We are fitting out serving cells in which a machine picks a bottle off a bench, pours a drink and puts the bottle back. We need a six-axis industrial robot arm with a bottle gripper; its controller cabinet is bought separately.

1. Volume: 400 arms a year.
2. Payload 5 kg at the tool face, gripper included. Reach 903 mm from the first axis to the wrist centre. A hard stop may put 150 N downward on the tool face.
3. Speed: at least 250°/s on the first three axes, 400°/s on the fourth and fifth, 600°/s on the last.
4. Travel: at least ±160° at the base, ±120° at the wrist bend and ±300° at the tool, with the gripper connected. The first three axes need mechanical end stops.
5. Repeatability: ±0.05 mm.
6. Mounting: upright on a bench, with four M8 bolts on a 150 mm square. The foot may be 200 mm wide at most.
7. Mass: 50 kg at most with the gripper, so that two people can lift it.
8. Tool face to ISO 9409-1-31.5-4-M5, so that other hands can be fitted.
9. Bottles: 65 to 70 mm across, up to 1.2 kg full.
10. Supplies: the cabinet gives 200 V three-phase motor current and 24 V DC. The site gives air at 5 bar in a 4 mm tube. We want one electrical connector at the arm.
11. If the power fails, no axis may drop and the bottle must stay gripped.
12. Surroundings: indoors, up to 40 °C, with spilled drinks and wash-down. The arm must reach IP65.

**Design reasoning**

**What full stretch asks of the joints**

I start with the worst posture: arm straight out, 5 kg on the tool face. I put the shoulder 105 mm ahead of the first axis and 295 mm above the foot. The upper arm is 380 mm long. The forearm is 410 mm long, with its axis offset 80 mm from the elbow. The reach is then 105 + 380 + √(410² + 80²) = 903 mm. The offset earns its place: the forearm's axis passes over the elbow's reducer, so the wrist's wires can run straight back along it. With no offset they would run into the elbow's shaft.

The tool face is 78 mm beyond the wrist centre, so it lies 0.875 m from the shoulder. The payload asks 5 × 9.81 × 0.875 = 43 N m there. I estimate the links' own weight at another 71 N m, 114 N m in all. At the elbow the sum is about 40 N m.

Strain wave reducers suit this, as they have almost no play, and the hollow ones leave a bore for wires. Taking 75% efficiency for the large reducers and 56 to 62% for the small ones:

- J1: a 550 W motor through 80 × 48/36 = 106.7 to 1. The reducer's 118 N m is the limit. With about 10 kg m² stretched out, 250°/s in 0.2 s takes 218 N m before the gears' own inertia, against a 300 N m peak.
- J2: the same motor at 100 to 1 gives 1.75 × 100 × 0.75 = 131 N m, against 114.
- J3: a 400 W motor through a 100 to 1 reducer. The reducer's 67 N m is the limit, against 40.
- J4 and J5: 80 W motors at 80 to 1, rated at 12.3 N m. That carries 5 kg at 250 mm from the J5 axis.
- J6: an 80 W motor at 50 to 1, rated at 7 N m. That carries 5 kg at 143 mm off its axis.

**A base with a hole through it**

A motor under the first axis would be the simplest drive, but every wire would then have to wind round the outside through a full turn. I stand the motor beside the axis and drive a hollow reducer through a gear pair. The harness, 11 mm thick, rises through a tube of 24 mm bore. The gears sit ahead of the reducer, so their backlash shrinks eighty times: 0.12 mm on a 30 mm radius becomes ±0.023 mm at full reach. The motor sits 52.5 mm behind the axis, which keeps the foot at 174 mm. The seats of motor and reducer are finished in one set-up, because they set the gears' centres.

**Shoulder and elbow held on both sides**

An arm hung on one side of the turret is easier to cast, but the reducer's bearing alone would take all side loads. A sideways 150 N at the tool gives 131 N m of tilt. With a forked turret and a second bearing about 100 mm from the reducer's output face, that becomes 1.3 kN on a bearing rated at 10 kN. The J2 motor lies on the joint's axis, inside the bearing's hub.

At the elbow, reducer and motor in line would be 54.5 + 104 = 158.5 mm long, and the gap between the arm's prongs is 110 mm. So the motor lies low in the upper arm and drives the elbow by a 9 mm belt. The right prong takes the joint's torque. It is 11 mm thick and about 110 mm deep at its narrowest, so the 157 N m peak bends it at 157 000 / (11 × 110²/6) = 7 MPa. Stiffness and casting practice set the walls, not strength. The left prong is hollow and takes the harness through a trunnion on the axis.

**A wrist small enough to fold**

A J6 motor behind the flange would push the tool face out by about its own 70 mm, to 148 mm from J5. The payload alone would then use 7.3 of J5's 12.3 N m. I keep both wrist motors in the forearm's fork, one belt under each side cover, and reach J6 through a mitre pair. The next reducer size has an 84 mm flange and a fork cheek is 66 mm high, so both units are size 14. Bending J5 also turns J6's input; the controller must correct for that.

**Castings for 400 a year**

Six links and six covers make 4,800 castings a year. Sand-cast A356 allows cored hollow links without die-casting tools, and milling them from solid would turn most of the metal into chips. In return I give 1.2° of draft, 2 to 2.5 mm of stock on most of the links' machined faces, and walls from 7 mm in the base to 3.8 mm in the fork. Round parts are turned: 6061 for the forearm's shells, C45 for most hubs and shafts. Seal lands on steel are hardened and ground. Plates and brackets are laser-cut. Cast covers seal on nitrile, flat plates on closed-cell foam.

**End stops**

I let J1 turn fully round, so that no direction is out of reach, and a fixed block can't allow that. A lug on the turret pushes a buffered pin along a curved slot. The drive's peak gives 300/0.106 = 2.8 kN there. J2 lands on polyurethane pads on the turret. The front one, 16 mm across, pushes along a line about 71 mm from the axis, so the drive's 330 N m gives 4.6 kN there, or 23 MPa. If the pad's maker allows less, it must grow. J3 has a steel pin and a buffered block sized for 12 kN, against 157/0.0515 = 3 kN from the drive.

**Wires inside, air outside**

One modular socket takes power and signals. The harness hangs in a U below J1, rolls in a drum round the J2 motor, makes a wide loop in the elbow, and runs straight along J4. Plug pairs under the elbow cover let the forearm come off without drawing contacts.

Nothing can pass through the small wrist reducers, so air can't reach the hand inside. Two tubes leave the elbow and enter a ball-jointed carrier just past the last of its four gliding rings; the stretch back to the bench is free for the cables of other hands. The valve is a double-solenoid type with a detent, so it stays put without power, and a non-return valve guards the inlet. The gripper opens to 80 mm and closes to 56 mm. Its 48 N, taken as the sum of both pads at a friction of 0.5, holds 24 N against a bottle of 12 N. Moves with a full bottle must therefore be gentle. A hard stop asks 1.2 × 150/5 = 36 N, so the bottle slips: a stronger gripper with a closing spring must replace this one, its force set on wet glass.

**Building and servicing it**

It goes together from the base up: J1 drive, turret, upper arm with the J2 reducer, elbow, harnesses, the J2 and J3 motors, fork, wrist, covers, then hand and carrier. J2 is centred on both sides before its output screws are drawn tight. Belts are tensioned by sliding their motors. The fork's neck screws lie behind the wrist and its motors, so those come out first.

**Check against the brief**

1. Volume: the processes suit 400 a year; not costed.
2. Reach: met, 903 mm. Payload: met on drive torque. At 150 N, J2 sees about 202 N m of its 330 peak and J3 about 90 of 157. The hard stop is still not shown: J4's reducer bearing carries the forearm alone, and takes 150 × 0.372 = 56 N m of tilt plus the forearm's weight. Stiffness is to be tested.
3. Speed: met. The joints are rated at 300, 460 and 740°/s, though J2's reducer, in grease, allows only about 288.
4. Travel: base met, ±180°. Wrist bend: ±145° bare, about 133° where the hand's bracket meets the fork; met, except near one end of J4's travel. Tool: ±360° with the wrist straight and J4 near 256°, where the air tubes wind about one turn each way. Other J4 angles add to that twist and are to be tested. One corner is missed for both bend and tool: with the wrist folded and J4 at −360°, I estimate the air tubes 80 to 210 mm short, and the taught path must avoid that. J4's range, free in the brief, must end where the tubes still reach. End stops: J1's met; J2's not shown until its front pad is settled; J3's met, except the backward one, missed with the carrier on; a blow at full speed is to be tested.
5. Repeatability: to be tested; the J1 gears use ±0.023 mm of it.
6. Mounting: met, four M8 bolts on a 150 mm square and a foot 174 mm wide, of 200 allowed.
7. Mass: met. The budget is 38.8 kg; my sum of the pieces is nearer 41.6 kg, to be weighed.
8. Tool face: met, four M5 on a 31.5 mm circle, with a 40 mm rim, a 20 mm recess and a 5 mm pin hole.
9. Bottle size: met, as 65 to 70 mm lies within the grip's 56 to 80. Grip in a hard stop: missed. Grip on a wet bottle: to be tested.
10. Supplies and single connector: met. One socket takes all the current, at 12 A peak on 16 A pins, and the air inlet takes the 4 mm tube.
11. Power failure: every motor has a brake and the valve keeps its place; holding is to be tested. The bottle: missed, as in 9.
12. IP65: to be tested. Heat: to be tested. I estimate the J4 motor's frame at about 100 °C under continuous rated torque in a 40 °C room. That can burn a hand under the elbow cover, so the cover carries a hot-surface sign, a 30 mm triangle stuck on its flat top. A heat run must show whether J4's continuous torque needs a cap as well.

Weak spots still open: the J2 cable loop has no margin in flexing and needs a life test. The harness bends tighter than four diameters at J1 to J3; unless the wires' makers allow that, its loops must be widened. Near one end of J4 the air tubes bend on 7 to 8 mm and may kink, so J4's range must stop short of that too. With the carrier fitted, its fourth ring meets the upper arm about 12° before J3's backward end, +118°. The carrier, 43 mm thick, turns aside between the two and is caught earlier still, so J3's stop block must be built up there to act before that. In a few corners of travel the bare links can meet, for instance the upper arm and the base's rear box with J1 near ±180° and J2 beyond 133°. Controller zones must cover these.

**Next**

The model that follows has none of the first three changes yet; all six points hold up its release.

1. Pick the gripper by pulls on wet bottles.
2. Bend J3 back with the carrier on, and redraw its block to suit.
3. Find J4's end with the tubes on.
4. Run J4 hot.
5. Get the makers' limits for J4's tilt and J2's front pad, and change the reducer or pad that exceeds its own.
6. Settle the harness's bends, and flex the J2 loop.

design.py (build123d, millimetres) builds the pieces and their assembly, and ends with product, the parts list, where each made piece names the folder of its shop programs. Its other words: bodies: what moves as one, the first standing still; joins: how the copies of a body hold; joints: a tree, each at 0 in the pose drawn; stops: copies that meet at the end of a range; loops: pins that close a linkage; couples: gears, screws, belts and cables; followers: pushed along until they touch; order: each copy with the way it comes from, and how far; show: about six seconds of the product at work; stands: false if it is held, hung or bolted down; mounted: what a wall, door or bench holds; pushed: stays until it is moved on; yearly: how many are made in a year; spec: the ratings, loads, sizes and flows of such a product; drives: what moves each axis; tools: tool points with their payload; harnesses: wires and cables with their ends, holds and runs, cut to length. Part 1 of 6:

FILE: design.py
"""Six-axis industrial arm, 5 kg payload, 903 mm reach, dressed with a bottle gripper and an outside cable carrier.

Each link has its own frame on its joint: x forward, y to the robot's left, z up. Its pieces are drawn in that frame.
"""
import math
from functools import cache
from typing import NamedTuple

from build123d import *


# ---------------------------------------------------------------- axes and pose
SHOULDER_X, SHOULDER_Z = 105, 295
ARM_LENGTH = 380
ELBOW_OFFSET = 80
FOREARM_LENGTH = 410
FLANGE_X = 78
POSE = {"J1": -35, "J2": 35, "J3": -75.7, "J4": 256, "J5": -123, "J6": 65}
# the axes keep their full ranges; where links or the dress could meet, the taught path keeps them apart
RANGE = {"J1": (-180, 180), "J2": (-80, 135), "J3": (-172, 118), "J4": (-360, 360), "J5": (-145, 145), "J6": (-360, 360)}

BENCH = 16.4  # the mounting face lies this far above the tips of the anchor bolts
BASE = Pos(0, 0, BENCH) * Rot(0, 0, -90)
TURRET = BASE * Rot(0, 0, POSE["J1"])
ARM = TURRET * Pos(SHOULDER_X, 0, SHOULDER_Z) * Rot(0, POSE["J2"], 0)
ELBOW = ARM * Pos(0, 0, ARM_LENGTH) * Rot(0, -90 - POSE["J3"], 0)
ROOT = ELBOW * Pos(0, 0, ELBOW_OFFSET) * Rot(POSE["J4"] - 180, 0, 0)  # forearm and wrist are drawn underside up, with the plug lid on top
FORK = ROOT * Pos(FOREARM_LENGTH, 0, 0)
WRIST = FORK * Rot(0, -POSE["J5"], 0)
TOOL = WRIST * Pos(FLANGE_X, 0, 0) * Rot(POSE["J6"] - 180, 0, 0)

# ---------------------------------------------------------------- shop sizes
STOCK = 2.5  # machining stock on the links
COVER_STOCK = 2
DRAFT = math.tan(math.radians(1.2))
PRINT = 22  # how far a core reaches into the mould
LEAD = 0.5  # lead-in chamfer
BREAK = 0.3  # chamfer on turned edges
PLAY = 0.04  # off the diameter of a spigot
BOND = 0.03  # on the diameter of a bearing seat, for retaining compound
FLOAT = 0.3  # a support bearing finds its place along the axis before the compound sets
RUN = 0.4  # gap between the fixed and the turning part of a bought unit
GASKET, GASKET_GAP = 1, 0.85  # rubber under the cast covers, free and squeezed
FOAM, FOAM_GAP = 1.5, 1  # closed-cell foam under the plates, free and squeezed
SHEET, PLATE, THICK_PLATE = 1.5, 3, 4
PITCH = {3: 0.5, 4: 0.7, 5: 0.8, 6: 1, 8: 1.25, 9: 0.75, 10: 1.5, 12: 1, 22: 1.5, 36: 1.5}
CLEAR = {3: 3.4, 4: 4.5, 5: 5.5, 6: 6.6, 8: 9, 10: 11}
HEADS = {"Screw": {3: (5.5, 3, 2.5), 4: (7, 4, 3), 5: (8.5, 5, 4), 6: (10, 6, 5), 8: (13, 8, 6), 10: (16, 10, 8)},  # diameter, height, key
         "Button screw": {3: (5.7, 1.65, 2), 4: (7.6, 2.2, 2.5), 5: (9.5, 2.75, 3), 6: (10.5, 3.3, 4), 8: (14, 4.4, 5)},
         "Countersunk screw": {3: (6.72, 1.86, 2), 4: (8.96, 2.48, 2.5), 6: (13.44, 3.72, 4)}, "Set screw": {3: (3, 0, 1.5), 4: (4, 0, 2), 5: (5, 0, 2.5), 8: (8, 0, 4)}}
STANDARDS = {"Screw": "ISO4762", "Button screw": "ISO7380", "Countersunk screw": "ISO10642", "Set screw": "ISO4026"}
WASHERS = {3: (3.2, 7, 0.5), 4: (4.3, 9, 0.8), 6: (6.2, 10, 1), 8: (8.4, 16, 1.6), 22: (22.2, 27, 1.5)}  # ISO 7089; M6 and M22 are DIN 7603 sealing rings
HERE = Location()
CENTRE = ((0, 0),)


# ---------------------------------------------------------------- drawing aids
def spot(axis, a, b, h):
    """The point h along an axis and (a, b) across it."""
    return Vector({"X": (h, a, b), "Y": (a, h, b), "Z": (a, b, h)}[axis[-1]])


def sign(side):
    return -1 if side[0] == "-" else 1


def facing(side, level, at=(0, 0), turn=0):
    """A place whose z looks toward a side, such as "-Y"."""
    return Plane(spot(side, *at, level), spot(side, 1, 0, 0), spot(side, 0, 0, sign(side))).location * Rot(0, 0, turn)


def ring(diameter, count, start=0, at=(0, 0)):
    angles = [math.radians(start + 360 * k / count) for k in range(count)]
    return tuple((at[0] + diameter / 2 * math.cos(a), at[1] + diameter / 2 * math.sin(a)) for a in angles)


def mirrored(*half):
    """Points or corners, followed by their mirror images in the first axis."""
    return (*half, *((p[0], -p[1], *p[2:]) for p in half[::-1] if round(p[1], 6)))


def swung(angle, *corners, at=(0, 0)):
    """Points or corners, turned about the origin and then moved."""
    cos, sin = math.cos(math.radians(angle)), math.sin(math.radians(angle))
    return tuple((at[0] + a * cos - b * sin, at[1] + a * sin + b * cos, *radius) for a, b, *radius in corners)


def arc_corner(radius, half, angle):
    """The corner that rounds to an arc about the origin, half degrees to each side of an angle."""
    return swung(angle, (radius / math.cos(math.radians(half)), 0, radius))[0]


def oblong(a0, a1, b0, b1, radius=0):
    return (a0, b0, radius), (a1, b0, radius), (a1, b1, radius), (a0, b1, radius)


def slot(at, width, a=0, b=0):
    """A round-ended slot that lets a screw move by a or b to each side."""
    return oblong(at[0] - a - width / 2, at[0] + a + width / 2, at[1] - b - width / 2, at[1] + b + width / 2, width / 2)


def grown(box, by):
    (a0, b0, radius), _, (a1, b1, _), _ = box
    return oblong(a0 - by, a1 + by, b0 - by, b1 + by, radius + by)


def arcs(corners, inset=0):
    """For each corner (a, b, radius) of a closed outline that is moved inward by inset: its point, or three points of its arc."""
    points = [complex(*c[:2]) for c in corners]
    hand = math.copysign(1, sum((p.conjugate() * q).imag for p, q in zip(points, points[1:] + points[:1])))
    found = []
    for corner, before, point, after in zip(corners, points[-1:] + points, points, points[1:] + points[:1]):
        come, go = (point - before) / abs(point - before), (after - point) / abs(after - point)
        bend = math.atan2((go / come).imag, (go / come).real)
        inward = 1j * hand * (come + go) / abs(come + go)
        point += inward * inset / math.cos(bend / 2)
        if len(corner) > 2 and corner[2]:
            convex = math.copysign(1, bend * hand)
            radius = max(corner[2] - convex * inset, 0.2)
            leg = radius * abs(math.tan(bend / 2))
            found.append([point - come * leg, point + inward * convex * radius * (1 / math.cos(bend / 2) - 1), point + go * leg])
        else:
            found.append([point])
    return [[(p.real, p.imag) for p in corner] for corner in found]


def closed(corners):
    edges = []
    for corner, following in zip(corners, corners[1:] + corners[:1]):
        if len(corner) == 3:
            edges.append(Edge.make_three_point_arc(*corner))
        if (following[0] - corner[-1]).length > 1e-6:
            edges.append(Edge.make_line(corner[-1], following[0]))
    return Wire(edges)


def outline(axis, corners, level, inset=0):
    return closed([[spot(axis, *p, level) for p in corner] for corner in arcs(corners, inset)])


def slab(axis, corners, start, end, mode=Mode.ADD, inset=0):
    """Extrudes an outline from one level to another."""
    extrude(Face(outline(axis, corners, start, inset)), amount=abs(end - start), dir=spot(axis, 0, 0, end - start).normalized(), mode=mode)


def turn(axis, profile, at=(0, 0), mode=Mode.ADD):
    """Revolves a profile of (diameter, level, corner radius)."""
    half = arcs([(p[0] / 2, *p[1:]) for p in profile])
    face = Face(closed([[spot(axis, at[0], at[1] - r, h) for r, h in corner] for corner in half]))
    revolve(face, Axis(spot(axis, *at, 0), spot(axis, 0, 0, 1)), mode=mode)


def broken(profile, size=BREAK):
    """A turned profile with a chamfer on each square outside corner."""
    points = [complex(p[0] / 2, p[1]) for p in profile]
    hand = math.copysign(1, sum((p.conjugate() * q).imag for p, q in zip(points, points[1:] + points[:1])))
    found = []
    for corner, before, point, after in zip(profile, points[-1:] + points, points, points[1:] + points[:1]):
        come, go = point - before, after - point
        square = hand * (go / come).imag > 0.99 * abs(go / come)
        if square and corner[0] and len(corner) == 2 and min(abs(come), abs(go)) > 2.5 * size:
            found += [(2 * p.real, p.imag) for p in (point - come / abs(come) * size, point + go / abs(go) * size)]
        else:
            found.append(corner)
    return tuple(found)


def rods(axis, diameter, start, end, spots=CENTRE, mode=Mode.ADD, draft=0):
    """Round bosses or holes; with draft they narrow toward their end."""
    length = abs(end - start)
    planes = [Plane(spot(axis, *p, start), z_dir=spot(axis, 0, 0, end - start)) for p in spots]
    add([Solid.make_cone(diameter / 2, diameter / 2 - draft * length, length, p) if draft else Solid.make_cylinder(diameter / 2, length, p) for p in planes], mode=mode)


def drafted(axis, corners, *levels, parting=0, inset=0, draft=DRAFT):
    """A prism through the levels that narrows away from the parting."""
    return Solid.make_loft([outline(axis, corners, h, inset + draft * abs(h - parting)) for h in levels], ruled=True)


def eased(rows, count):
    """Rows at even steps, on curves that pass through the given rows and never overshoot them."""
    steps = [math.hypot(b[0] - a[0], max(abs(v - u) for u, v in zip(a[1:], b[1:]))) for a, b in zip(rows, rows[1:])]
    rates = [[(v - u) / h for u, v in zip(a, b)] for a, b, h in zip(rows, rows[1:], steps)]
    slopes = [rates[0], *([2 * p * q / (p + q) if p * q > 0 else 0 for p, q in zip(a, b)] for a, b in zip(rates, rates[1:])), rates[-1]]
    for i in range(count):
        s, k = i * sum(steps) / (count - 1), 0
        while k < len(steps) - 1 and s > steps[k]:
            s, k = s - steps[k], k + 1
        t, h = s / steps[k], steps[k]
        yield [(1 + 2 * t) * (1 - t) ** 2 * a + t * (1 - t) ** 2 * h * p + t * t * (3 - 2 * t) * b + t * t * (t - 1) * h * q
               for a, b, p, q in zip(rows[k], rows[k + 1], slopes[k], slopes[k + 1])]


def flowing(section, rows, count=20):
    """A smooth body through section(*row) for each row."""
    return Solid.make_loft([section(*row) for row in eased(rows, count)])


def parted(a0, a1, y0, y1, r0, r1):
    """Corners (a, y) of a rounded section with draft to both sides of the parting at y = 0."""
    return (a0, 0), (a0 - DRAFT * y0, y0, r0), (a1 + DRAFT * y0, y0, r0), (a1, 0), (a1 - DRAFT * y1, y1, r1), (a0 + DRAFT * y1, y1, r1)


def beam_section(x, z0, z1, half, radius):
    return outline("X", [(c[1], c[0], *c[2:]) for c in parted(z0, z1, -half, half, radius, radius)], x)


# ---------------------------------------------------------------- machined features
class Holes(NamedTuple):
    """Round cuts that open toward a side. kind: drill, tap, ream, flat (counterbore), bore (milled) or seat (a fit, with lead-in)."""
    side: str
    level: float
    spots: tuple
    d: float
    depth: float
    kind: str = "drill"
    frame: Location = HERE

    def solids(self):
        r, deep = self.d / 2, -self.depth
        profile = [(0, 0), (r + LEAD, 0), (r, -LEAD)] if self.kind == "seat" else [(0, 0), (r, 0)]
        profile.append((r, deep))
        if self.kind == "tap":
            r, deep = r - PITCH[self.d] / 2, deep - 2 * PITCH[self.d]
            profile += [(r, -self.depth), (r, deep)]
        profile.append((0, deep - r * math.tan(math.radians(20)) * (self.kind in ("tap", "drill"))))
        cutter = Solid.revolve(Face(outline("Y", profile, 0)), 360, Axis.Z)
        return [cutter.moved(self.frame * facing(self.side, self.level, p)) for p in self.spots]


class Pocket(NamedTuple):
    """A flat-bottomed cut with an outline, from a level down to its depth."""
    side: str
    level: float
    corners: tuple
    depth: float
    frame: Location = HERE

    def solids(self):
        face = Face(outline(self.side, self.corners, self.level))
        return [Solid.extrude(face, spot(self.side, 0, 0, -sign(self.side) * self.depth)).moved(self.frame)]


class Bolts(NamedTuple):
    """A pattern of screws through a joint face, heads toward a side; grip is what lies between head and face."""
    side: str
    face: float
    spots: tuple
    size: int
    length: int
    grip: float
    head: str = "Screw"
    frame: Location = HERE

    @property
    def under(self):
        return self.face + sign(self.side) * self.grip

    @property
    def tapped(self):
        return Holes(self.side, self.face, self.spots, self.size, math.ceil(self.length - self.grip + 1.5 * PITCH[self.size]), "tap", self.frame)

    @property
    def clear(self):
        return Holes(self.side, self.under, self.spots, CLEAR[self.size], self.grip + LEAD, "drill", self.frame)

    @property
    def places(self):
        return [self.frame * facing(self.side, self.under, p) for p in self.spots]

    def sunk(self, diameter, depth):
        return Holes(self.side, self.under + sign(self.side) * depth, self.spots, diameter, depth, "flat", self.frame)


def bore(side, diameter, start, end, kind="bore", at=(0, 0)):
    return Holes(side, start, (at,), diameter, abs(end - start), kind)


def mark(side, surface, at):
    """A drilled dot. Two stand in line where an encoder's turn count is set: at each joint's zero and, for the dressed arm, at J4 -90, J5 -90 and J6 90."""
    return Holes(side, surface + sign(side) * LEAD, (at,), 2, 3 * LEAD)


def faced(side, corners, level, above=STOCK + 1, frame=HERE):
    return Pocket(side, level + sign(side) * above, corners, above, frame)


def machine(*features):
    """Cuts the faces and bores one by one, then all the small holes."""
    small = [f for f in features if getattr(f, "kind", "") in ("drill", "tap")]
    for feature in features:
        if feature not in small:
            add(feature.solids(), mode=Mode.SUBTRACT)
    if small:
        add([cutter for feature in small for cutter in feature.solids()], mode=Mode.SUBTRACT)


# ---------------------------------------------------------------- bought drive units
class Hollow(NamedTuple):
    """Catalogue sizes of a hollow strain wave unit; levels count from the seat of its flange."""
    flange: float
    flange_thick: float
    circle: float
    screw: int
    body: float
    depth: float
    out_level: float
    in_level: float
    bore: float
    shaft: float
    output: float
    out_circle: float
    input: float
    in_circle: float
    in_screw: int
    screws: int = 12

    @property
    def out_threads(self):
        return Holes("+Z", self.out_level, ring(self.out_circle, 12), self.screw, 1.5 * self.screw, "flat")

    @property
    def in_threads(self):
        return Holes("-Z", self.in_level, ring(self.in_circle, 6), self.in_screw, 4.5, "flat")


class Key(NamedTuple):
    """A DIN 6885 parallel key; seat and way are the floors of its grooves in shaft and hub, from the axis."""
    width: float
    length: float
    seat: float
    way: float

    @property
    def top(self):
        return self.seat + self.width

    def at(self, level):
        return Plane((self.seat, 0, level), (0, 0, 1), (1, 0, 0)).location

    def in_shaft(self, level):
        return Pocket("+X", self.top, slot((0, level), self.width, b=(self.length - self.width) / 2), self.width)

    def in_hub(self, start, end):
        return Pocket("+Z", end, oblong(0, self.way, -self.width / 2, self.width / 2), end - start)


class Servo(NamedTuple):
    """Catalogue sizes of a servomotor with brake and encoder."""
    frame: float
    corners: float
    length: float
    cap: float
    cap_length: float
    brake: float
    pilot: float
    circle: float
    shaft: float
    shaft_length: float
    shoulder: float
    key: Key
    key_at: float

    @property
    def holes(self):
        return Holes("+Z", 0, ring(self.circle, 4, 45), CLEAR[5] if self.frame > 40 else 3, MOTOR_FLANGE, "flat")


class Pulley(NamedTuple):
    """A keyed HTD pulley; levels count from the middle of its belt, and the hub lies below. A set screw on the key keeps it in line."""
    teeth: int
    bore: float
    width: float
    hub: float
    screw: int
    key: Key
    flanged: bool

    @property
    def set_screw(self):
        return Bolts("+X", self.key.top + self.screw, ((0, -(self.width + self.hub) / 2 if self.hub else 0),), self.screw, self.screw, 0, "Set screw")

    @property
    def thread(self):
        outside = PULLEY_HUB / 2 if self.hub else pitch_radius(self.teeth)
        return Holes("+X", outside, self.set_screw.spots, self.screw, outside - self.key.top, "flat")


UNIT_32 = Hollow(147, 11, 132, 5, 115, 32.5, 25, -39.5, 36, 44, 97, 72, 54, 45, 4)
UNIT_25 = Hollow(115, 9, 102, 4, 90, 27.5, 21, -33.5, 29, 35, 76, 57, 42, 35.5, 3)
UNIT_17 = Hollow(84, 7, 74, 3, 64, 28.5, 20, -35.5, 19, 24, 54, 40, 32, 25.5, 3, 8)
MOTOR_FLANGE, MOTOR_PILOT, MOTOR_SHOULDER, PULLEY_HUB = 6, 2.5, 3.5, 15
LARGE_KEY, MOTOR_KEY, WRIST_KEY = Key(5, 12, 4, 9.3), Key(2, 10, 2.8, 5), Key(2, 6, 1.8, 4)  # on shafts of 14, 8 and 6
SERVO_550 = Servo(60, 78, 112, 52, 18, 30, 50, 70, 14, 25, MOTOR_SHOULDER, LARGE_KEY, 16)
SERVO_400 = Servo(60, 78, 104, 52, 18, 30, 50, 70, 14, 18, MOTOR_PILOT, LARGE_KEY, 10.5)
SERVO_80 = Servo(38, 50, 70, 36, 10, 13, 30, 45, 8, 18, MOTOR_PILOT, MOTOR_KEY, 10.5)
SOCKET_BLOCK, SOCKET_HEIGHT, SOCKET_DEPTH = 36, 6.5, 8
POWER_SOCKET, SIGNAL_SOCKET = (-7.6, 19.2, 4.3), (10, 14.3, 5.5)  # Micro-Fit 1x6 and JST PA 6: place along the block, width, height
PILOT = 1.5  # how deep a reducer's output sits in its link
END_WASHER, END_PLAY = 19, 0.5  # a washer clamps each keyed gear hub, which stands this far over its shaft's end
BELT_PITCH, BELT_BACK, BELT_LAND, GROOVE_DEPTH, GROOVE_WIDTH = 3, 0.8, 0.38, 1.3, 2  # HTD 3M


def pitch_radius(teeth):
    return teeth * BELT_PITCH / math.tau


def belt_centres(small, large, teeth):
    free = (teeth - (small + large) / 2) * BELT_PITCH
    return (free + math.sqrt(free ** 2 - 8 * (pitch_radius(large) - pitch_radius(small)) ** 2)) / 4


# ---------------------------------------------------------------- base and J1
FOOT_HALF, FOOT_THICK, ANCHOR_HALF = 87, 12, 75
FOOT = oblong(-FOOT_HALF, FOOT_HALF, -FOOT_HALF, FOOT_HALF, 11)
BASE_TOP, BASE_WALL, BOX_TOP, BOX_BACK, BOX_HALF, BOX_EDGE = 165, 7, 154, -154, 64, 5
COLUMN_FRONT = ((107, 0, 85), (39, 85, 16), (-58, 85, 12))
COLUMN, BOX = mirrored(*COLUMN_FRONT, (-63.4, BOX_HALF + 1.5, 5), (-80, BOX_HALF - 8)), oblong(BOX_BACK - 5, -55, -BOX_HALF, BOX_HALF, 14)
BASE_PLAN = mirrored(*COLUMN_FRONT, (-64, BOX_HALF, 5), BOX[3])
J1_SEAT, DECK, DECK_TOP = 182, 117, 126
BASE_CROWN = ((0, -9), (216, -9), (216, 142), (174, 153, 12), (161, 160), (160, BASE_TOP), (149, BASE_TOP), (148, J1_SEAT + STOCK), (0, J1_SEAT + STOCK))
BOX_ROOM, BOX_CEILING = oblong(BOX_BACK + 12, -70, 10 - BOX_HALF, BOX_HALF - 10, 8), 135
GEAR_ROOM = ((0, DECK_TOP), (146, DECK_TOP, 4), (146, 148, 6), (110, 160), (108, J1_SEAT + PRINT), (0, J1_SEAT + PRINT))
J1_MODULE, J1_PINION, J1_WHEEL, J1_FACE, J1_BACKLASH = 1.25, 36, 48, 10, 0.06  # backlash of each gear; the play comes to 0.02 each way at full reach
J1_MOTOR = (-J1_MODULE * (J1_PINION + J1_WHEEL) / 2, 0)
J1_INPUT, J1_OUTPUT = J1_SEAT + UNIT_32.in_level, J1_SEAT + UNIT_32.out_level
J1_TUBE, J1_TUBE_BORE, J1_TUBE_FLANGE, J1_SEAL, SEAL_WIDTH = 28, 24, 46, 40, 7
HATCH = oblong(-108, 48, -41, 41, 14)
SOLE, SOLE_DEPTH = oblong(-120, 60, -53, 53, 22), 5.2
REAR_WINDOW, REAR_PLATE = oblong(-42, 42, 26, 107, 6), oblong(-53, 53, 15, 117, 6)
BRACKET, NECK_BRACKET, STRIP_LENGTH = (22, 42), (34, 20), 28  # from the screws: a tie bracket's reach and height, a tie strip's length
HUB_BRACKET, ELBOW_BRACKET, TIE_FLAG = (8, 30), (24, 12), 17  # these two brackets carry their tongue to one side, like a flag
TIE_FOOT, TIE_PITCH, TIE_TONGUE, TIE_WAIST, TIE_NOTCH, TIE_END = 14, 8, 9, 5, 4.5, 6  # a cable tie sits in a waist near the end of each
FOOT_BLEND, GUSSET, GUSSET_Y, FOOT_PINS = 4.5, ((64, 10), (86, 10), (86, 12.5), (64, 31)), 46, mirrored((ANCHOR_HALF, 59))
# The turret's lug carries a buffered pin along the slot of a plate that lies flush in the top of the box; the slot ends 3 degrees past either half turn.
# The pin's foot runs in a groove under the plate. The plate bears on the wall of its pocket, and takes the drive's peak torque, 2.8 kN, eight times over
STOP_RADIUS, STOP_SWING, STOP_THICK, STOP_PLAY = 106, 18.3, 8, 0.6
STOP_PIN, STOP_FOOT, STOP_FOOT_THICK, STOP_BUFFER, STOP_BUFFER_HEIGHT = 20, 28, 4, 28, 10
STOP_SEAT = BOX_TOP - STOP_THICK
STOP_PLATE = mirrored(arc_corner(88, 25, 180), *swung(180 - 25, (88, -18.5, 6.5)), (BOX_BACK + 7, 54, 9))


def stop_track(width):
    """A curved slot in which a round of this width goes through the stop's swing."""
    half = width / 2
    return mirrored(arc_corner(STOP_RADIUS + half, STOP_SWING, 180), *swung(180 - STOP_SWING, *((STOP_RADIUS + side * half, STOP_PLAY / 2 - half, half - LEAD) for side in (1, -1))),
                    arc_corner(STOP_RADIUS - half, STOP_SWING, 180))


GREASE_FACE = oblong(-34, 34, -100.5, -80.5, 10)  # on the right side
EARTH_BAR_AT, EARTH_BAR_HEIGHT, EARTH_WAYS, EARTH_PITCH = (-16, 35), 9, 11, 6  # one conductor to a terminal

ANCHORS = Bolts("+Z", 0, mirrored((ANCHOR_HALF, ANCHOR_HALF), (-ANCHOR_HALF, ANCHOR_HALF)), 8, 30, FOOT_THICK)
J1_HOUSING = Bolts("+Z", J1_SEAT, ring(UNIT_32.circle, UNIT_32.screws, 15), 5, 20, UNIT_32.flange_thick)
J1_WHEEL_BOLTS = Bolts("-Z", J1_INPUT, ring(UNIT_32.in_circle, 6), 4, 14, J1_FACE)
J1_MOTOR_BOLTS = Bolts("-Z", DECK, ring(SERVO_550.circle, 4, 45, J1_MOTOR), 5, 14, 6)
SOLE_BOLTS = Bolts("-Z", SOLE_DEPTH, mirrored((54, 0), (40, 47), (-30, 47), (-100, 47), (-114, 0)), 4, 8, FOAM_GAP + SHEET, "Button screw")
REAR_BOLTS = Bolts("-X", BOX_BACK, ((-46, 21), (46, 21), (46, 111), (-46, 111)), 4, 10, FOAM_GAP + THICK_PLATE, "Button screw")
BASE_TIE = Bolts("-Z", DECK, ring(TIE_PITCH, 2, 90, (33, 0)), 3, 8, SHEET)
BASE_EARTH = Bolts("-Z", DECK, ring(74, 2, 0, EARTH_BAR_AT), 4, 16, EARTH_BAR_HEIGHT + WASHERS[4][2])
BASE_PLUGS = Bolts("-Y", GREASE_FACE[2][1], ((-12, 137), (12, 137)), 6, 8, 0, "Button screw")
BASE_DRAIN = Bolts("+X", 83, ((0, 19),), 8, 8, 0, "Set screw")
STOP_BOLTS = Bolts("+Z", STOP_SEAT, mirrored((-136, 42), (-136, 14)), 6, 20, STOP_THICK, "Countersunk screw")
BASE_CUTS = {
    "mounting face": faced("-Z", oblong(BOX_BACK - 12, 92, -92, 92, 5), 0),
    "sole recess": Pocket("-Z", 0, SOLE, SOLE_DEPTH),
    "deck": faced("-Z", oblong(-97, 46, -39, 39, 26), DECK),
    "motor seat": bore("-Z", SERVO_550.pilot, DECK, DECK_TOP + 1, "seat", J1_MOTOR),
    "seal seat": bore("-Z", J1_SEAL, DECK, DECK + SEAL_WIDTH, "seat"),
    "tube way": bore("-Z", J1_TUBE + 3, DECK + SEAL_WIDTH, DECK_TOP + 1),
    "motor threads": J1_MOTOR_BOLTS.tapped, "sole threads": SOLE_BOLTS.tapped,
    "bracket thread": BASE_TIE.tapped, "earth thread": BASE_EARTH.tapped,
    "reducer face": bore("+Z", 152, J1_SEAT + STOCK + 1, J1_SEAT),
    "reducer seat": bore("+Z", UNIT_32.body, J1_SEAT, J1_SEAT - 26, "seat"),
    "arbor way": bore("+Z", 18, J1_SEAT, J1_SEAT - 28, "bore", J1_MOTOR),  # lets the motor's seat be finished in one set-up with the reducer's
    "reducer threads": J1_HOUSING.tapped, "anchor holes": ANCHORS.clear._replace(side="-Z", level=0),
    "pin holes": Holes("-Z", 0, FOOT_PINS, 6, FOOT_THICK + 1, "ream"), "drain thread": BASE_DRAIN.tapped, "zero mark": mark("-X", -76.6, (0, BASE_TOP - 2.5)),
    "stop pocket": faced("+Z", STOP_PLATE, STOP_SEAT, STOP_THICK + STOCK), "stop threads": STOP_BOLTS.tapped,
    "stop groove": Pocket("+Z", STOP_SEAT, stop_track(STOP_FOOT + 2), STOP_FOOT_THICK + STOP_PLAY / 2),
    "rear face": faced("-X", oblong(-BOX_HALF - 4, BOX_HALF + 4, -4, BOX_TOP + 4), BOX_BACK, 6),
    "rear threads": REAR_BOLTS.tapped,
    "grease face": Pocket("+Z", BASE_TOP, GREASE_FACE, BASE_TOP - 130),
    "grease threads": BASE_PLUGS.tapped._replace(depth=12),
}

# ---------------------------------------------------------------- turret
SKIRT, SKIRT_LOW = 164, BASE_TOP + 1
# The drum swells backward into a hump. Rows of level, front, back, half width, fullness of the rear half, and the share that the row takes of ridge and shoulder
HUMP_ROWS = ((SKIRT_LOW - STOCK, 82, 82, 82, 2, 0), (180, 82, 82, 82, 2, 0), (200, 82, 91, 81, 2.4, 0.3), (218, 80, 102, 78, 3.1, 0.8), (231, 74, 102, 72, 3.4, 1),
             (239, 62, 94, 60, 3.4, 1), (241.5, 46, 72, 42, 3, 1), (242, 30, 42, 24, 2, 1))
HUMP_ROOM = ((SKIRT_LOW, 76, 76, 76, 2, 0), (182, 76, 76, 76, 2, 0), (201, 75.5, 84, 74.5, 2.4, 0.3), (218, 74, 95.5, 72, 3.1, 0.8), (228, 68.5, 96, 66.5, 3.4, 0.95),
             (232.5, 59, 90, 57, 3.4, 1), (234, 45, 71, 42, 3, 1), (235, 30, 42, 24, 2, 1))
HUMP_RIDGE, HUMP_SHOULDER = (16, -52, -88), (70, -58, 40)  # a ridge across the back, and a shoulder that climbs the left cheek: height, and x of foot and top
HUMP_TOP, HUMP_FRONT = 259, -54
# a cheek is an egg about J2 that leans 45 degrees; rows of distance from the middle, nose radius, tail length and tail radius
CHEEK_ROWS = ((0, 77, 180, 30), (48, 75.5, 178, 29), (70, 74, 175, 28), (82, 72, 162, 27), (92, 68, 137, 26), (100, 60, 106, 24), (104, 50, 80, 21), (106, 34, 50, 16))
CHEEK_ROOM = ((0, 70, 172, 24), (48, 69, 171, 23), (70, 68, 165, 22), (82, 65, 144, 21), (90, 61, 118, 20))
SHOULDER_COVER_ROOM = ((76, 69, 160, 24), (82, 68, 152, 23), (90, 64.5, 130, 22), (97, 57, 102, 20), (100.5, 47, 76, 18), (102, 32, 48, 14))
LEFT_CHEEK, RIGHT_CHEEK = (Plane((SHOULDER_X, 0, SHOULDER_Z), (1, 0, 1), (0, side, 0)).location for side in (1, -1))
CHEEK_SEAM, COVER_END, COVER_WALL = 82, -78, 4
J2_AT = (SHOULDER_X, SHOULDER_Z)
LEFT_INSIDE, RIGHT_INSIDE = 47, -70.5
SADDLE, TURRET_FLOOR, TURRET_WALL = 238, J1_OUTPUT + 8, 6
TURRET_WEB, TURRET_CHANNEL = TURRET_FLOOR + 4, oblong(-14, 18, 212, 232, 4)  # the floor round the bolt circle, and the harness's way over it
TURRET_GAP = ((HUMP_FRONT, SADDLE - 2, 6), (51, SADDLE - 2, 6), (128, 159, 6), (205, 236, 20), (205, 395, 60), (HUMP_FRONT, 395, 60))
STOP_LUG = ((78, 156, 4), (108, 156, 4), (116, 166, 6), (116, 181, 6), (92, 205, 4), (78, 205, 4))
J1_BAY = ((0, SKIRT_LOW - PRINT - 4), (153, SKIRT_LOW - PRINT), (153, 201, 4), (121, 201), (119, J1_OUTPUT - PILOT - STOCK), (0, J1_OUTPUT - PILOT - STOCK))
TURRET_LID = mirrored((48, 45, 10), (-52, 45, 33))
# A hollow hub in the left cheek carries the arm's support bearing. Inside it a smooth drum guides the harness, which rolls in a U round the motor
J2_BEARING, J2_SEAL = (120, 136, 8), (120, 140, 7.5)
J2_RING_BORE, J2_RING_START, J2_RING_LEAD, J2_LOBE = 113, 24, (116, 4.5), 4  # the lead-in starts under the seal's free lip and rises at 24 degrees
J2_RING_SEAT, J2_RING_PLAY = 120.5, 0.1  # the seal's land passes the seat untouched, and the hub finds the bearing's centre before it is screwed down
J2_LOBE_CIRCLE, J2_LOBES_AT = 128, range(15, 360, 60)
J2_LOBES = ring(J2_LOBE_CIRCLE, len(J2_LOBES_AT), J2_LOBES_AT[0])
DRUM, DRUM_BORE, DRUM_START, DRUM_END, DRUM_WINDOW, DRUM_TIE, DRUM_TIE_Y = J2_RING_BORE - 0.6, 109, 10, 92, (215, 276), 295, 85  # window and tie in degrees
J2_OUTPUT, J2_OUTPUT_D, J2_BORE, J2_FLANGE, J2_BODY, J2_LENGTH = -69, 80, 26, 138, 113, 45  # size 32 unit with a plain input
# at J2 and J3 the reducer slides into its fork over a faced pad, and a flanged sleeve from outside centres it
J2_PAD, J2_PLUG, J2_SLEEVE_FLANGE, J3_SLEEVE_FLANGE = 72, 22, 3, 2
BUFFER, BUFFER_THICK, REAR_BUFFER = 16, 4, (-85, 0, 255.3)
J2_SEAT = J2_OUTPUT + J2_LENGTH
J2_MOTOR_FACE, J2_ADAPTER = J2_SEAT + 12, 110
RING_HEIGHT, RING_OUTSIDE, RING_WIDTH, RING_PITCH, RING_FOOT, RING_PAD = 90, 84, 20, 14, 6, 44
LONG_POST, SHORT_POST, POST_STUD, POST_THREAD = 30, 20, 8, 10
TURRET_RING, TURRET_RING_Y = (-38, 210), 78

J1_OUTPUT_BOLTS = Bolts("+Z", J1_OUTPUT, ring(UNIT_32.out_circle, 12, 15), 5, 14, TURRET_FLOOR - J1_OUTPUT)
J1_TUBE_BOLTS = Bolts("+Z", TURRET_FLOOR, (*ring(TIE_PITCH, 2, 0, (0, 18.6)), *ring(38, 3, 90)[1:]), 3, 8, 2, "Button screw")
TURRET_TIE = J1_TUBE_BOLTS._replace(face=J1_TUBE_BOLTS.under, spots=J1_TUBE_BOLTS.spots[:2], grip=SHEET)
TURRET_LID_BOLTS = Bolts("+Z", SADDLE, mirrored((22, 40), (-43, 18)), 4, 8, FOAM_GAP + SHEET, "Button screw")
TURRET_EARTH = Bolts("+Z", TURRET_FLOOR, ring(58, 1, 150), 4, 8, WASHERS[4][2])
SHOULDER_BOLTS = Bolts("+Z", CHEEK_SEAM, (*ring(130, 4, 45), (65, 0)), 4, 16, 10)
J2_OUTPUT_BOLTS = Bolts("-Y", J2_OUTPUT, ring(55, 8, 0, J2_AT), 10, 30, J2_OUTPUT + CHEEK_SEAM + J2_SLEEVE_FLANGE)
TURRET_RING_BOLTS = Bolts("+Y", TURRET_RING_Y, ring(2 * RING_PITCH, 2, 90, TURRET_RING), 5, 14, RING_FOOT)
J2_AXIS = Pos(SHOULDER_X, 0, SHOULDER_Z)
J2_RING_BOLTS = Bolts("+Y", 60, (*J2_LOBES[::3], *J2_LOBES[1::3]), 4, 12, 5, "Button screw", J2_AXIS)
DRUM_BOLTS = Bolts("+Y", J2_RING_BOLTS.under, J2_LOBES[2::3], 4, 8, 4, "Button screw")  # with the drum off, longer screws in these threads jack the hub out
TURRET_PAD = oblong(TURRET_RING[0] - 9, TURRET_RING[0] + 9, TURRET_RING[1] - 23, TURRET_RING[1] + 23, 5)
CHEEK_MOUTH = mirrored((64, 64, 63.5), (-28, 64, 60), (COVER_END + 6, 54, 12))
CHEEK_FACE = mirrored((85, 85, 9), (COVER_END - 0.5, 85, 9))
TURRET_CUTS = {
    "skirt edge": bore("-Z", SKIRT + 10, SKIRT_LOW - 12, SKIRT_LOW),
    "output clearance": bore("-Z", 119, J1_OUTPUT - PILOT - STOCK - 1, J1_OUTPUT - PILOT),
    "output seat": bore("-Z", UNIT_32.output, J1_OUTPUT - PILOT, J1_OUTPUT, "seat"),
    "shaft relief": bore("-Z", UNIT_32.shaft + 3, J1_OUTPUT, J1_OUTPUT + 2),
    "tube seat": bore("-Z", J1_TUBE, J1_OUTPUT + 2, TURRET_WEB + 1, "seat"),
    "lid face": faced("+Z", mirrored((60, 20, 10.5), (44, 45.5, 10.5), (-53, 45.5, 32)), SADDLE),
    "floor": bore("+Z", 83, SADDLE, TURRET_FLOOR),
    "output holes": J1_OUTPUT_BOLTS.clear._replace(side="-Z", level=J1_OUTPUT), "tube threads": J1_TUBE_BOLTS.tapped, "lid threads": TURRET_LID_BOLTS.tapped,
    "earth thread": TURRET_EARTH.tapped._replace(depth=10),
    "left face": faced("+Z", CHEEK_FACE, CHEEK_SEAM, 24, LEFT_CHEEK),
    "left threads": SHOULDER_BOLTS._replace(frame=LEFT_CHEEK).tapped,
    "hub way": bore("+Y", J2_BEARING[0] + 2, CHEEK_SEAM, J2_RING_BOLTS.face, "bore", J2_AT),
    "lobe seats": Holes("+Y", CHEEK_SEAM, ring(117, len(J2_LOBES), J2_LOBES_AT[0], J2_AT), 20, CHEEK_SEAM - J2_RING_BOLTS.face, "flat"),
    "hub seat": bore("+Y", J2_RING_SEAT, J2_RING_BOLTS.face, LEFT_INSIDE - 1, "seat", J2_AT),
    "hub threads": J2_RING_BOLTS.tapped,
    "J2 pad": bore("+Y", J2_PAD + 6, J2_OUTPUT + STOCK + LEAD, J2_OUTPUT, "bore", J2_AT),
    "buffer seat": bore("+Z", BUFFER + 3, HUMP_TOP, REAR_BUFFER[2], "bore", REAR_BUFFER[:2]),
    "right face": faced("+Z", CHEEK_FACE, CHEEK_SEAM, 24, RIGHT_CHEEK),
    "right threads": SHOULDER_BOLTS._replace(frame=RIGHT_CHEEK).tapped,
    "sleeve seat": bore("-Y", J2_BORE, -CHEEK_SEAM, J2_OUTPUT + 1, "seat", J2_AT),
    "J2 holes": J2_OUTPUT_BOLTS._replace(grip=J2_OUTPUT + CHEEK_SEAM).clear,
    "ring face": faced("+Y", grown(TURRET_PAD, 2), TURRET_RING_Y), "ring threads": TURRET_RING_BOLTS.tapped,
    "J1 mark": mark("-X", -SKIRT / 2, (0, SKIRT_LOW + 3)), "J2 mark": mark("+X", 180.3, (LEFT_INSIDE + 4, SHOULDER_Z)),
}

# ---------------------------------------------------------------- upper arm
HUB, HUB_LEFT, HUB_RIGHT = 152, 44.5, -66
ARM_RIGHT, ARM_LEFT, ARM_WALL, ARM_EDGE, ARM_RIGHT_EDGE = -65, 88, 5.5, 16, 8
HEAD_AT, HEAD_RADIUS = (-10, 372), 74
# z, back, front, left side
ARM_ROWS = ((25, -64, 67, 42), (90, -57, 66, 43), (125, -57, 62, 48), (175, -62, 52, 64), (225, -69, 43, 80), (275, -76, 41, ARM_LEFT), (305, -80, 43, ARM_LEFT),
            (330, -82.5, 52, ARM_LEFT), (352, -83.7, 61.3, ARM_LEFT), (366, -84, 63.8, ARM_LEFT), (HEAD_AT[1], HEAD_AT[0] - HEAD_RADIUS, HEAD_AT[0] + HEAD_RADIUS, ARM_LEFT))
ARM_PAD = ((54, 110, 3), (68, 110, 3), (62, 143, 3), (54, 143, 3))  # a raised pad that follows the slope of the front, clear of the folded forearm
ARM_PAD_SIDES, ARM_NOTCH = (-28, 0, 10), (57, 150)  # the notch is a spot face in the edge beside the pad
J2_WEB, HUB_WALL = -10, 25
J2_SEAL_Y = HUB_LEFT - J2_SEAL[2]
J2_BEARING_Y = J2_SEAL_Y - FLOAT - J2_BEARING[2]
J2_BAY = ((0, HUB_RIGHT - PRINT), (132, HUB_RIGHT - PRINT), (133, HUB_RIGHT), (133, J2_SEAT - STOCK), (107, J2_SEAT - STOCK), (107, J2_WEB), (139, J2_WEB),
          (139, HUB_WALL, 4), (125, HUB_WALL), (123, HUB_LEFT + PRINT), (0, HUB_LEFT + PRINT))
PRONG_INSIDE = 55
ARM_GAP = ((-108, 186, 8), (88, 236, 8), (88, 468, 60), (-108, 468, 60))
J3_AT = (0, ARM_LENGTH)
J3_PAD, J3_OUTPUT, J3_SLEEVE = -53.5, -51.5, 47  # between pad and output lies a ring that cups the output and takes the sleeve
J3_BELT = (36, 36, 182)  # teeth of motor pulley, driven pulley and belt
J3_SLANT, J3_BELT_Y, J3_BELT_WIDTH = 2, -78, 9
J3_MOTOR = (-belt_centres(*J3_BELT) * math.sin(math.radians(J3_SLANT)), ARM_LENGTH - belt_centres(*J3_BELT) * math.cos(math.radians(J3_SLANT)))
BELT_FACE, BELT_COVER_TOP, J3_PLATE_THICK = -66, -90, 5
BELT_COVER = ((-50, 104, 20), (36, 104, 20), (36, 205, 40), (27, 250, 60), (27, 310, 60), (44, 356, 40), (44, 424, 43), (-50, 424, 43))
J3_WINDOW = oblong(J3_MOTOR[0] - 32, J3_MOTOR[0] + 38.5, J3_MOTOR[1] - 36, J3_MOTOR[1] + 32, 8)
CAP, CAP_SEAT = 41, ARM_LEFT - 0.5
CAP_THREAD, CAP_BOSS, CAP_CORD, CAP_RING_DEPTH = 36, CAP_SEAT - 6, 1.5, 1.15  # the cap is screwed down on an O-ring
CAP_HOLE = CAP_THREAD - PITCH[CAP_THREAD]
TRUNNION, TRUNNION_BORE, TRUNNION_SEAT, LINER_BORE = 20, 16, 64, 14
# a flanged pin in the right prong meets a buffered block, let into the elbow's rim, just past each end of J3 and before the links meet; both bear 12 kN
J3_PIN, J3_PIN_SHANK, J3_PIN_FLANGE, J3_PIN_RADIUS, J3_PIN_END = 12, 16, 36, 51.5, -44
J3_PIN_AT = (0, ARM_LENGTH - J3_PIN_RADIUS)
ACCESS_PLATE, ACCESS_AT, ACCESS_SEAT = ((-58, 349, 9), (-48, 282, 9), (42, 282, 8)), (-27, 305), ARM_LEFT - SHEET - FOAM_GAP
LOWER_RING, LOWER_RING_PAD = (3, 124), 52
UPPER_RING, UPPER_RING_PAD = (-8, 268), ARM_LEFT - 1.5

J2_HOUSING = Bolts("-Y", J2_SEAT, ring(125, 12), 6, 22, 12)
J2_ADAPTER_BOLTS = Bolts("+Y", J2_SEAT, ring(96, 6), 5, 14, 6.5)
J2_MOTOR_BOLTS = Bolts("+Y", J2_MOTOR_FACE, ring(SERVO_550.circle, 4, 45), 5, 14, 6)
HUB_TIE_SLANT = 105
HUB_TIE = Bolts("+Y", J2_MOTOR_FACE, ring(TIE_PITCH, 2, HUB_TIE_SLANT + 90, (2, -46)), 3, 8, SHEET)
HUB_EARTH = Bolts("+Y", J2_MOTOR_FACE, ((0, 35.5),), 4, 8, WASHERS[4][2])
WEB_TIE_SLANT = 75
WEB_TIE = Bolts("+Y", J2_WEB, ring(TIE_PITCH, 2, WEB_TIE_SLANT + 90, ring(121, 1, WEB_TIE_SLANT)[0]), 3, 6, SHEET, "Button screw")
J3_OUTPUT_BOLTS = Bolts("-Y", J3_OUTPUT, ring(UNIT_25.out_circle, 12, 0, J3_AT), 4, 20, J3_OUTPUT - BELT_FACE)
J3_PIN_BOLTS = Bolts("-Y", BELT_FACE, ring(25, 4, 45, J3_PIN_AT), 5, 12, 4, "Button screw")
J3_PLATE_BOLTS = Bolts("-Y", BELT_FACE, tuple((J3_MOTOR[0] + x, J3_MOTOR[1] + z) for x, z in mirrored((24.5, 41), (-24.5, 41))), 4, 12, J3_PLATE_THICK)
J3_MOTOR_BOLTS = Bolts("+Y", BELT_FACE, ring(SERVO_400.circle, 4, 45, J3_MOTOR), 5, 12, 6)
BELT_COVER_BOLTS = Bolts("-Y", BELT_FACE, ((-8, 109), (-44, 225), (26, 225), (-44, 320), (25, 316), (-3, 419)), 4, 25, 18.5)
TRUNNION_BOLTS = Bolts("+Y", TRUNNION_SEAT, ring(27.5, 4, 25, J3_AT), 3, 8, 3, "Button screw")
ACCESS_BOLTS = Bolts("+Y", ACCESS_SEAT, ((-46, 330), (-40, 291), (15, 290)), 3, 6, FOAM_GAP + SHEET, "Button screw")
PRONG_TIE_SLANT = -70  # the strip points at the trunnion
PRONG_TIE = Bolts("+Y", 66.5, ring(TIE_PITCH, 2, 90 - PRONG_TIE_SLANT, ACCESS_AT), 3, 6, SHEET, "Button screw")
LOWER_RING_BOLTS = Bolts("+Y", LOWER_RING_PAD + LONG_POST, ring(2 * RING_PITCH, 2, 0, LOWER_RING), 5, 14, RING_FOOT)
UPPER_RING_BOLTS = Bolts("+Y", UPPER_RING_PAD, ring(2 * RING_PITCH, 2, 0, UPPER_RING), 5, 14, RING_FOOT)

ARM_CUTS = {
    "belt face": faced("-Y", oblong(-53, 47, 100, 428, 5), BELT_FACE),
    "gate flat": faced("-Z", oblong(-20, 20, -36, 36), 0.2 - HUB / 2),
    "J2 bay": bore("-Y", J2_FLANGE + 1.5, HUB_RIGHT - 1, J2_SEAT - 12),
    "J2 seat": bore("-Y", J2_FLANGE, J2_SEAT - 12, J2_SEAT, "seat"),
    "adapter way": bore("-Y", J2_ADAPTER + 2, J2_SEAT, -7),
    "J2 threads": J2_HOUSING.tapped,
    "sleeve recess": bore("-Y", 65, BELT_FACE, BELT_FACE + J3_SLEEVE_FLANGE, "bore", J3_AT),
    "sleeve seat": bore("-Y", J3_SLEEVE, BELT_FACE + J3_SLEEVE_FLANGE, J3_PAD + STOCK + 1, "seat", J3_AT),
    "J3 pad": bore("+Y", UNIT_25.output + 3, J3_PAD + STOCK + 1, J3_PAD, "bore", J3_AT),
    "stop pin hole": bore("-Y", J3_PIN_SHANK, BELT_FACE, 1 - PRONG_INSIDE, "ream", J3_PIN_AT), "stop pin threads": J3_PIN_BOLTS.tapped._replace(depth=13),
    "J3 holes": J3_OUTPUT_BOLTS.clear, "plate threads": J3_PLATE_BOLTS.tapped._replace(depth=14), "cover threads": BELT_COVER_BOLTS.tapped,
    "trunnion hole": bore("-Y", TRUNNION, PRONG_INSIDE - 1, TRUNNION_SEAT + STOCK + 1, "ream", J3_AT),
    "hub face": bore("+Y", HUB - 2, HUB_LEFT + STOCK + 1, HUB_LEFT),
    "seal seat": bore("+Y", J2_SEAL[1], HUB_LEFT, J2_SEAL_Y, "seat"),
    "bearing seat": bore("+Y", J2_BEARING[1] + BOND, J2_SEAL_Y, J2_BEARING_Y, "seat"),
    "hub way": bore("+Y", 130, J2_BEARING_Y, HUB_WALL - 1), "web threads": WEB_TIE.tapped,
    "edge notch": bore("+Y", 14, 60, 47, "flat", ARM_NOTCH),
    "cap face": bore("+Y", CAP + 1, ARM_LEFT + 1, CAP_SEAT, "bore", J3_AT),
    "cap ring seat": bore("+Y", CAP_THREAD + 3.8, CAP_SEAT, CAP_SEAT - CAP_RING_DEPTH, "bore", J3_AT),
    "cap hole": bore("+Y", CAP_HOLE, CAP_SEAT, TRUNNION_SEAT, "bore", J3_AT), "cap thread": Holes("+Y", CAP_SEAT, (J3_AT,), CAP_THREAD, 10, "tap"),
    "trunnion threads": TRUNNION_BOLTS.tapped,
    "access recess": faced("+Y", ACCESS_PLATE, ACCESS_SEAT),
    "access window": bore("+Y", 26, ACCESS_SEAT, PRONG_TIE.face, "bore", ACCESS_AT),
    "access threads": ACCESS_BOLTS.tapped, "strip thread": PRONG_TIE.tapped,
    "post faces": Holes("+Y", LOWER_RING_PAD + 3, LOWER_RING_BOLTS.spots, 16, 3, "flat"), "post threads": LOWER_RING_BOLTS._replace(face=LOWER_RING_PAD, length=POST_STUD, grip=0).tapped,
    "guide face": faced("+Y", oblong(UPPER_RING[0] - 25, UPPER_RING[0] + 25, UPPER_RING[1] - 11, UPPER_RING[1] + 11, 6.5), UPPER_RING_PAD),
    "guide threads": UPPER_RING_BOLTS.tapped, "J2 mark": mark("+X", 75.6, (HUB_LEFT - 5.5, 0)), "J3 mark": mark("+X", 62.3, (PRONG_INSIDE + 3, ARM_LENGTH)),
}

# ---------------------------------------------------------------- elbow housing
BELLY, BELLY_HALF, ELBOW_HALF, ELBOW_BACK, ELBOW_WALL = 152, 52.5, 51, -75, 4.5
NOSE_END = 114
ELBOW_ROWS = ((-80, 0, 146, ELBOW_HALF, 20), (20, 0, 146, ELBOW_HALF, 20), (62, 12, 146, ELBOW_HALF, 22), (84, 21, 142, ELBOW_HALF, 27),
              (102, 27, 135, ELBOW_HALF, 42), (NOSE_END + STOCK, 30, 130, 50, 48.6))  # x, bottom, top, half width, radius
SEAM_SLANT = 24
SEAM = Pos(0, 0, 81) * Rot(0, -SEAM_SLANT, 0)
SEAM_BACK, SEAM_FRONT = -82, 90
# height above the seam, back, front, half width, radius
HOOD_ROWS = ((GASKET_GAP - COVER_STOCK, SEAM_BACK, SEAM_FRONT - 0.5, ELBOW_HALF, 15), (22, -77, 88, 49.5, 17), (40, -71, 69, 46, 20), (51, -62, 39, 39, 22), (56, -42, 0, 24, 18))
HOOD_ROOM = ((-4, -78.5, 85.5, 47, 11), (21, -73, 84, 45.5, 13), (37.5, -67.5, 65, 42.5, 16), (47.5, -59, 36, 36, 18), (52, -40, -2, 22, 15))
HOOD_FLUTES = (25, 90, 90, 150)  # the way each screw's recess opens
HEAT_SIGN = (30, 0.5)  # side and thickness of the warning triangle on the cover's flat top
ELBOW_MOUTH = oblong(-70, 81, -40, 40, 10)
J3_SEAT = J3_OUTPUT + UNIT_25.out_level
J3_INPUT = J3_SEAT - UNIT_25.in_level
J3_BEARING, J3_SEAL, ELBOW_PAD = (20, 32, 7), (20, 26, 4), 40
J3_STOP_AT, J3_STOP_THICK, J3_STOP_PLAY = -sum(RANGE["J3"]) / 2, 12.5, 0.05  # the block's middle in degrees
J3_STOP_POCKET, J3_BUFFER_AT, J3_BUFFER = oblong(48, 68, -17, 17, 3.5), 20, (2, 10, 8)  # a buffer's place in degrees, and its thickness, width and height
J3_STOP_SEAT = facing("-Y", J3_SEAT - UNIT_25.flange_thick - FLOAT, turn=J3_STOP_AT)
J4_SEAT = 96
J4_AT = (0, ELBOW_OFFSET)
J4_INPUT, J4_OUTPUT = J4_SEAT + UNIT_17.in_level, J4_SEAT + UNIT_17.out_level
J4_BELT, J4_SLANT, J4_BELT_X, SMALL_BELT_WIDTH = (25, 40, 60), 27, 55.5, 6
J4_MOTOR = (belt_centres(*J4_BELT) * math.sin(math.radians(J4_SLANT)), ELBOW_OFFSET - belt_centres(*J4_BELT) * math.cos(math.radians(J4_SLANT)))
J4_RIB = 45
J4_MOTOR_FACE = J4_RIB - THICK_PLATE  # the plate is of aluminium, and carries the motor's heat into two ribs
AIR_PORTS, AIR_OUT, AIR_IN, PORT, PORT_IN = ((30, 12), (16, 12)), 77, 69, 9, 20
PORT_BOSS = oblong(AIR_IN, AIR_OUT + STOCK, 3, 30, 3)
VALVE_Y, BULKHEAD = -26, 78
EXHAUST_X, EXHAUST_Z, EXHAUST_RING = -31, -7, (4, 1)  # the valve exhausts through its foot, and through the wall to a silencer
J3_BAY = ((0, -BELLY_HALF - PRINT), (110, -BELLY_HALF - PRINT), (111.6, J3_SEAT - STOCK), (85, J3_SEAT - STOCK), (85, -15), (0, -15))
J4_BAY = ((0, 70), (59, 70), (59, J4_SEAT + STOCK), (81, J4_SEAT + STOCK), (81, NOSE_END + PRINT), (0, NOSE_END + PRINT + 2))

J3_HOUSING = Bolts("-Y", J3_SEAT, ring(UNIT_25.circle, UNIT_25.screws, J3_STOP_AT - 180 / UNIT_25.screws), 4, 16, UNIT_25.flange_thick)
J3_STOP_BOLTS = Bolts("+Z", 0, mirrored((62.3, 11)), 5, 16, 7)
J3_HUB_BOLTS = Bolts("+Y", J3_INPUT, ring(UNIT_25.in_circle, 6), 3, 8, 4)
J4_HOUSING = Bolts("+X", J4_SEAT, ring(UNIT_17.circle, UNIT_17.screws, 0, J4_AT), 3, 30, 24)
J4_PULLEY_BOLTS = Bolts("-X", J4_INPUT, ring(UNIT_17.in_circle, 6), 3, 12, 8.5)
J4_PLATE_BOLTS = Bolts("-X", J4_RIB, ((-31, 89), (31, 89)), 4, 12, THICK_PLATE)
J4_MOTOR_BOLTS = Bolts("+X", J4_MOTOR_FACE, ring(SERVO_80.circle, 4, 45, J4_MOTOR), 3, 8, THICK_PLATE)
HOOD_BOLTS = Bolts("+Z", 0, mirrored((84, 34), (43, 45.5), (-19, 45.5), (-75.5, 36)), 4, 12, 5, "Screw", SEAM)
VALVE_BOLTS = Bolts("+Z", 0, ((-45, VALVE_Y), (-17, VALVE_Y)), 3, 30, 20 + SHEET, "Screw", SEAM)
SILENCER = Holes("-Y", -BELLY_HALF, ((EXHAUST_X, EXHAUST_Z),), 5, 8, "tap", SEAM)
ELBOW_EARTH = Bolts("+Z", -10, ((12, -32),), 4, 8, WASHERS[4][2], "Screw", SEAM)
ELBOW_TIE_AT = (-28, 10)
ELBOW_TIE = Bolts("-Y", 28, ring(TIE_PITCH, 2, 90, ELBOW_TIE_AT), 3, 20, 15.5, "Button screw")  # they also hold the hub guard
ELBOW_CUTS = {
    "J3 bay": bore("-Y", UNIT_25.flange + 1, -BELLY_HALF - 1, J3_SEAT),
    "J3 seat": bore("-Y", UNIT_25.body, J3_SEAT, J3_SEAT + 12, "seat"),
    "J3 threads": J3_HOUSING.tapped._replace(depth=12),
    "stop pocket": Pocket("+Z", 14, J3_STOP_POCKET, 14, J3_STOP_SEAT), "stop threads": J3_STOP_BOLTS._replace(frame=J3_STOP_SEAT).tapped,
    "bearing face": bore("-Y", 42, ELBOW_PAD - STOCK - 1, ELBOW_PAD),
    "bearing seat": bore("-Y", J3_BEARING[1] + BOND, ELBOW_PAD, ELBOW_PAD + J3_BEARING[2], "seat"),
    "seal seat": bore("-Y", J3_SEAL[1], ELBOW_PAD + J3_BEARING[2], BELLY_HALF + 0.5),
    "valve threads": VALVE_BOLTS.tapped, "earth face": ELBOW_EARTH._replace(grip=0).sunk(14, STOCK + 1), "earth thread": ELBOW_EARTH.tapped,
    "exhaust port": Holes("+Z", 0, ((EXHAUST_X, VALVE_Y),), 3.3, 1 - EXHAUST_Z, frame=SEAM),
    "exhaust way": SILENCER._replace(d=4, depth=BELLY_HALF + VALVE_Y + 2, kind="drill"), "silencer thread": SILENCER,
    "strip face": bore("-Y", 20, ELBOW_TIE.face - 3, ELBOW_TIE.face, "flat", ELBOW_TIE_AT), "strip thread": ELBOW_TIE.tapped,
    "nose face": bore("+X", 110, NOSE_END + STOCK + 1, NOSE_END, "bore", J4_AT),
    "J4 bay": bore("+X", UNIT_17.flange + 2, NOSE_END, J4_SEAT, "bore", J4_AT),
    "J4 seat": bore("+X", UNIT_17.body, J4_SEAT, J4_SEAT - 30, "seat", J4_AT),
    "J4 threads": J4_HOUSING.tapped,
    "port faces": Holes("+X", AIR_OUT + 4, AIR_PORTS, 13.5, 4, "flat"),
    "port threads": Holes("+X", AIR_OUT, AIR_PORTS, PORT, AIR_OUT - AIR_IN + 2, "tap"),
    "seam": faced("+Z", oblong(-100, SEAM_FRONT, -64, 64, 10.5), 0, 36, SEAM),
    "ribs": Pocket("+Z", 104, oblong(J4_RIB - 14, J4_RIB, -39.5, 39.5, 3.5), 24),
    "cover threads": HOOD_BOLTS.tapped, "plate threads": J4_PLATE_BOLTS.tapped._replace(depth=13), "zero mark": mark("+Y", BELLY_HALF, (0, -64)),
}

# ---------------------------------------------------------------- forearm
CONE_END, SPACER_START, SPACER_END = 151.5, 152.5, 247
CONE_BASE, NECK, WAIST = 100, 86, 80
J4_HUB, J4_HUB_END, J4_TUBE, J4_TUBE_BORE, J4_SEAL = 80, 168, 17, 14, (60, 82, 7)
NECK_SPIGOT, NECK_DEPTH, NECK_BORE, NECK_SLOT = 78, 2, 46, oblong(-15, 15, -34, 34, 4.5)
NECK_FACE = SPACER_END + NECK_DEPTH
FORK_START = SPACER_END - FOREARM_LENGTH
FORK_RADIUS, FORK_GAP, FORK_SIDE, FORK_WALL, CROTCH = 33, 28.5, 40, 3.8, -60
FORK_ROWS = ((FORK_START - STOCK, 43, 43, 41.6), (-158, 43, 43, 40), (-143, 41, 43, 26), (-120, 38, 43, 16), (-90, 35, FORK_SIDE + STOCK, 9), (-50, 33.3, FORK_SIDE + STOCK, 4),
             (0, FORK_RADIUS, FORK_SIDE + STOCK, 4))  # x, half height, half width, radius
SCOOP_ROWS = ((-52, 10, 26), (-64, 18.8, 18), (-76, 26.7, 11), (-96, 31.5, 9), (-130, 40.5, 9))  # x, floor, half height of its ellipse
WRIST_COVER_HALF, WRIST_COVER_END = 32.5, -143
WRIST_COVER_TOP, WRIST_COVER_WALL = 57.3, 3.3
WRIST_DIMPLES = ((-30, 0), (-78, 0))
WRIST_COVER_ROWS = ((FORK_SIDE + GASKET_GAP - COVER_STOCK, 0, 0), (45, 0.3, 0.2), (48, 1.2, 0.3), (52, 4.5, 0.6), (56, 8.5, 1.6), (WRIST_COVER_TOP, 12, 4))  # level, lean of the sides, lean of the tail
WRIST_COVER_ROOM = ((38, 3.3, 3.3), (44, 3.5, 3.4), (47, 4.3, 3.5), (50.5, 7.5, 3.6), (WRIST_COVER_TOP - WRIST_COVER_WALL, 11.5, 3.9))
WRIST_PULLEY, J5_BELT_TEETH, J6_BELT_TEETH, WRIST_BELT_Y = 18, 76, 103, 48.3
J5_MOTOR_X, J6_MOTOR_X = (-belt_centres(WRIST_PULLEY, WRIST_PULLEY, teeth) for teeth in (J5_BELT_TEETH, J6_BELT_TEETH))
MOTOR_LEDGE, LEDGE_BACK, LEDGE_FRONT, LEDGE_HALF = 34, -116.5, -72.5, 28  # both motor plates lie on it with two rails, which carry their heat into the fork
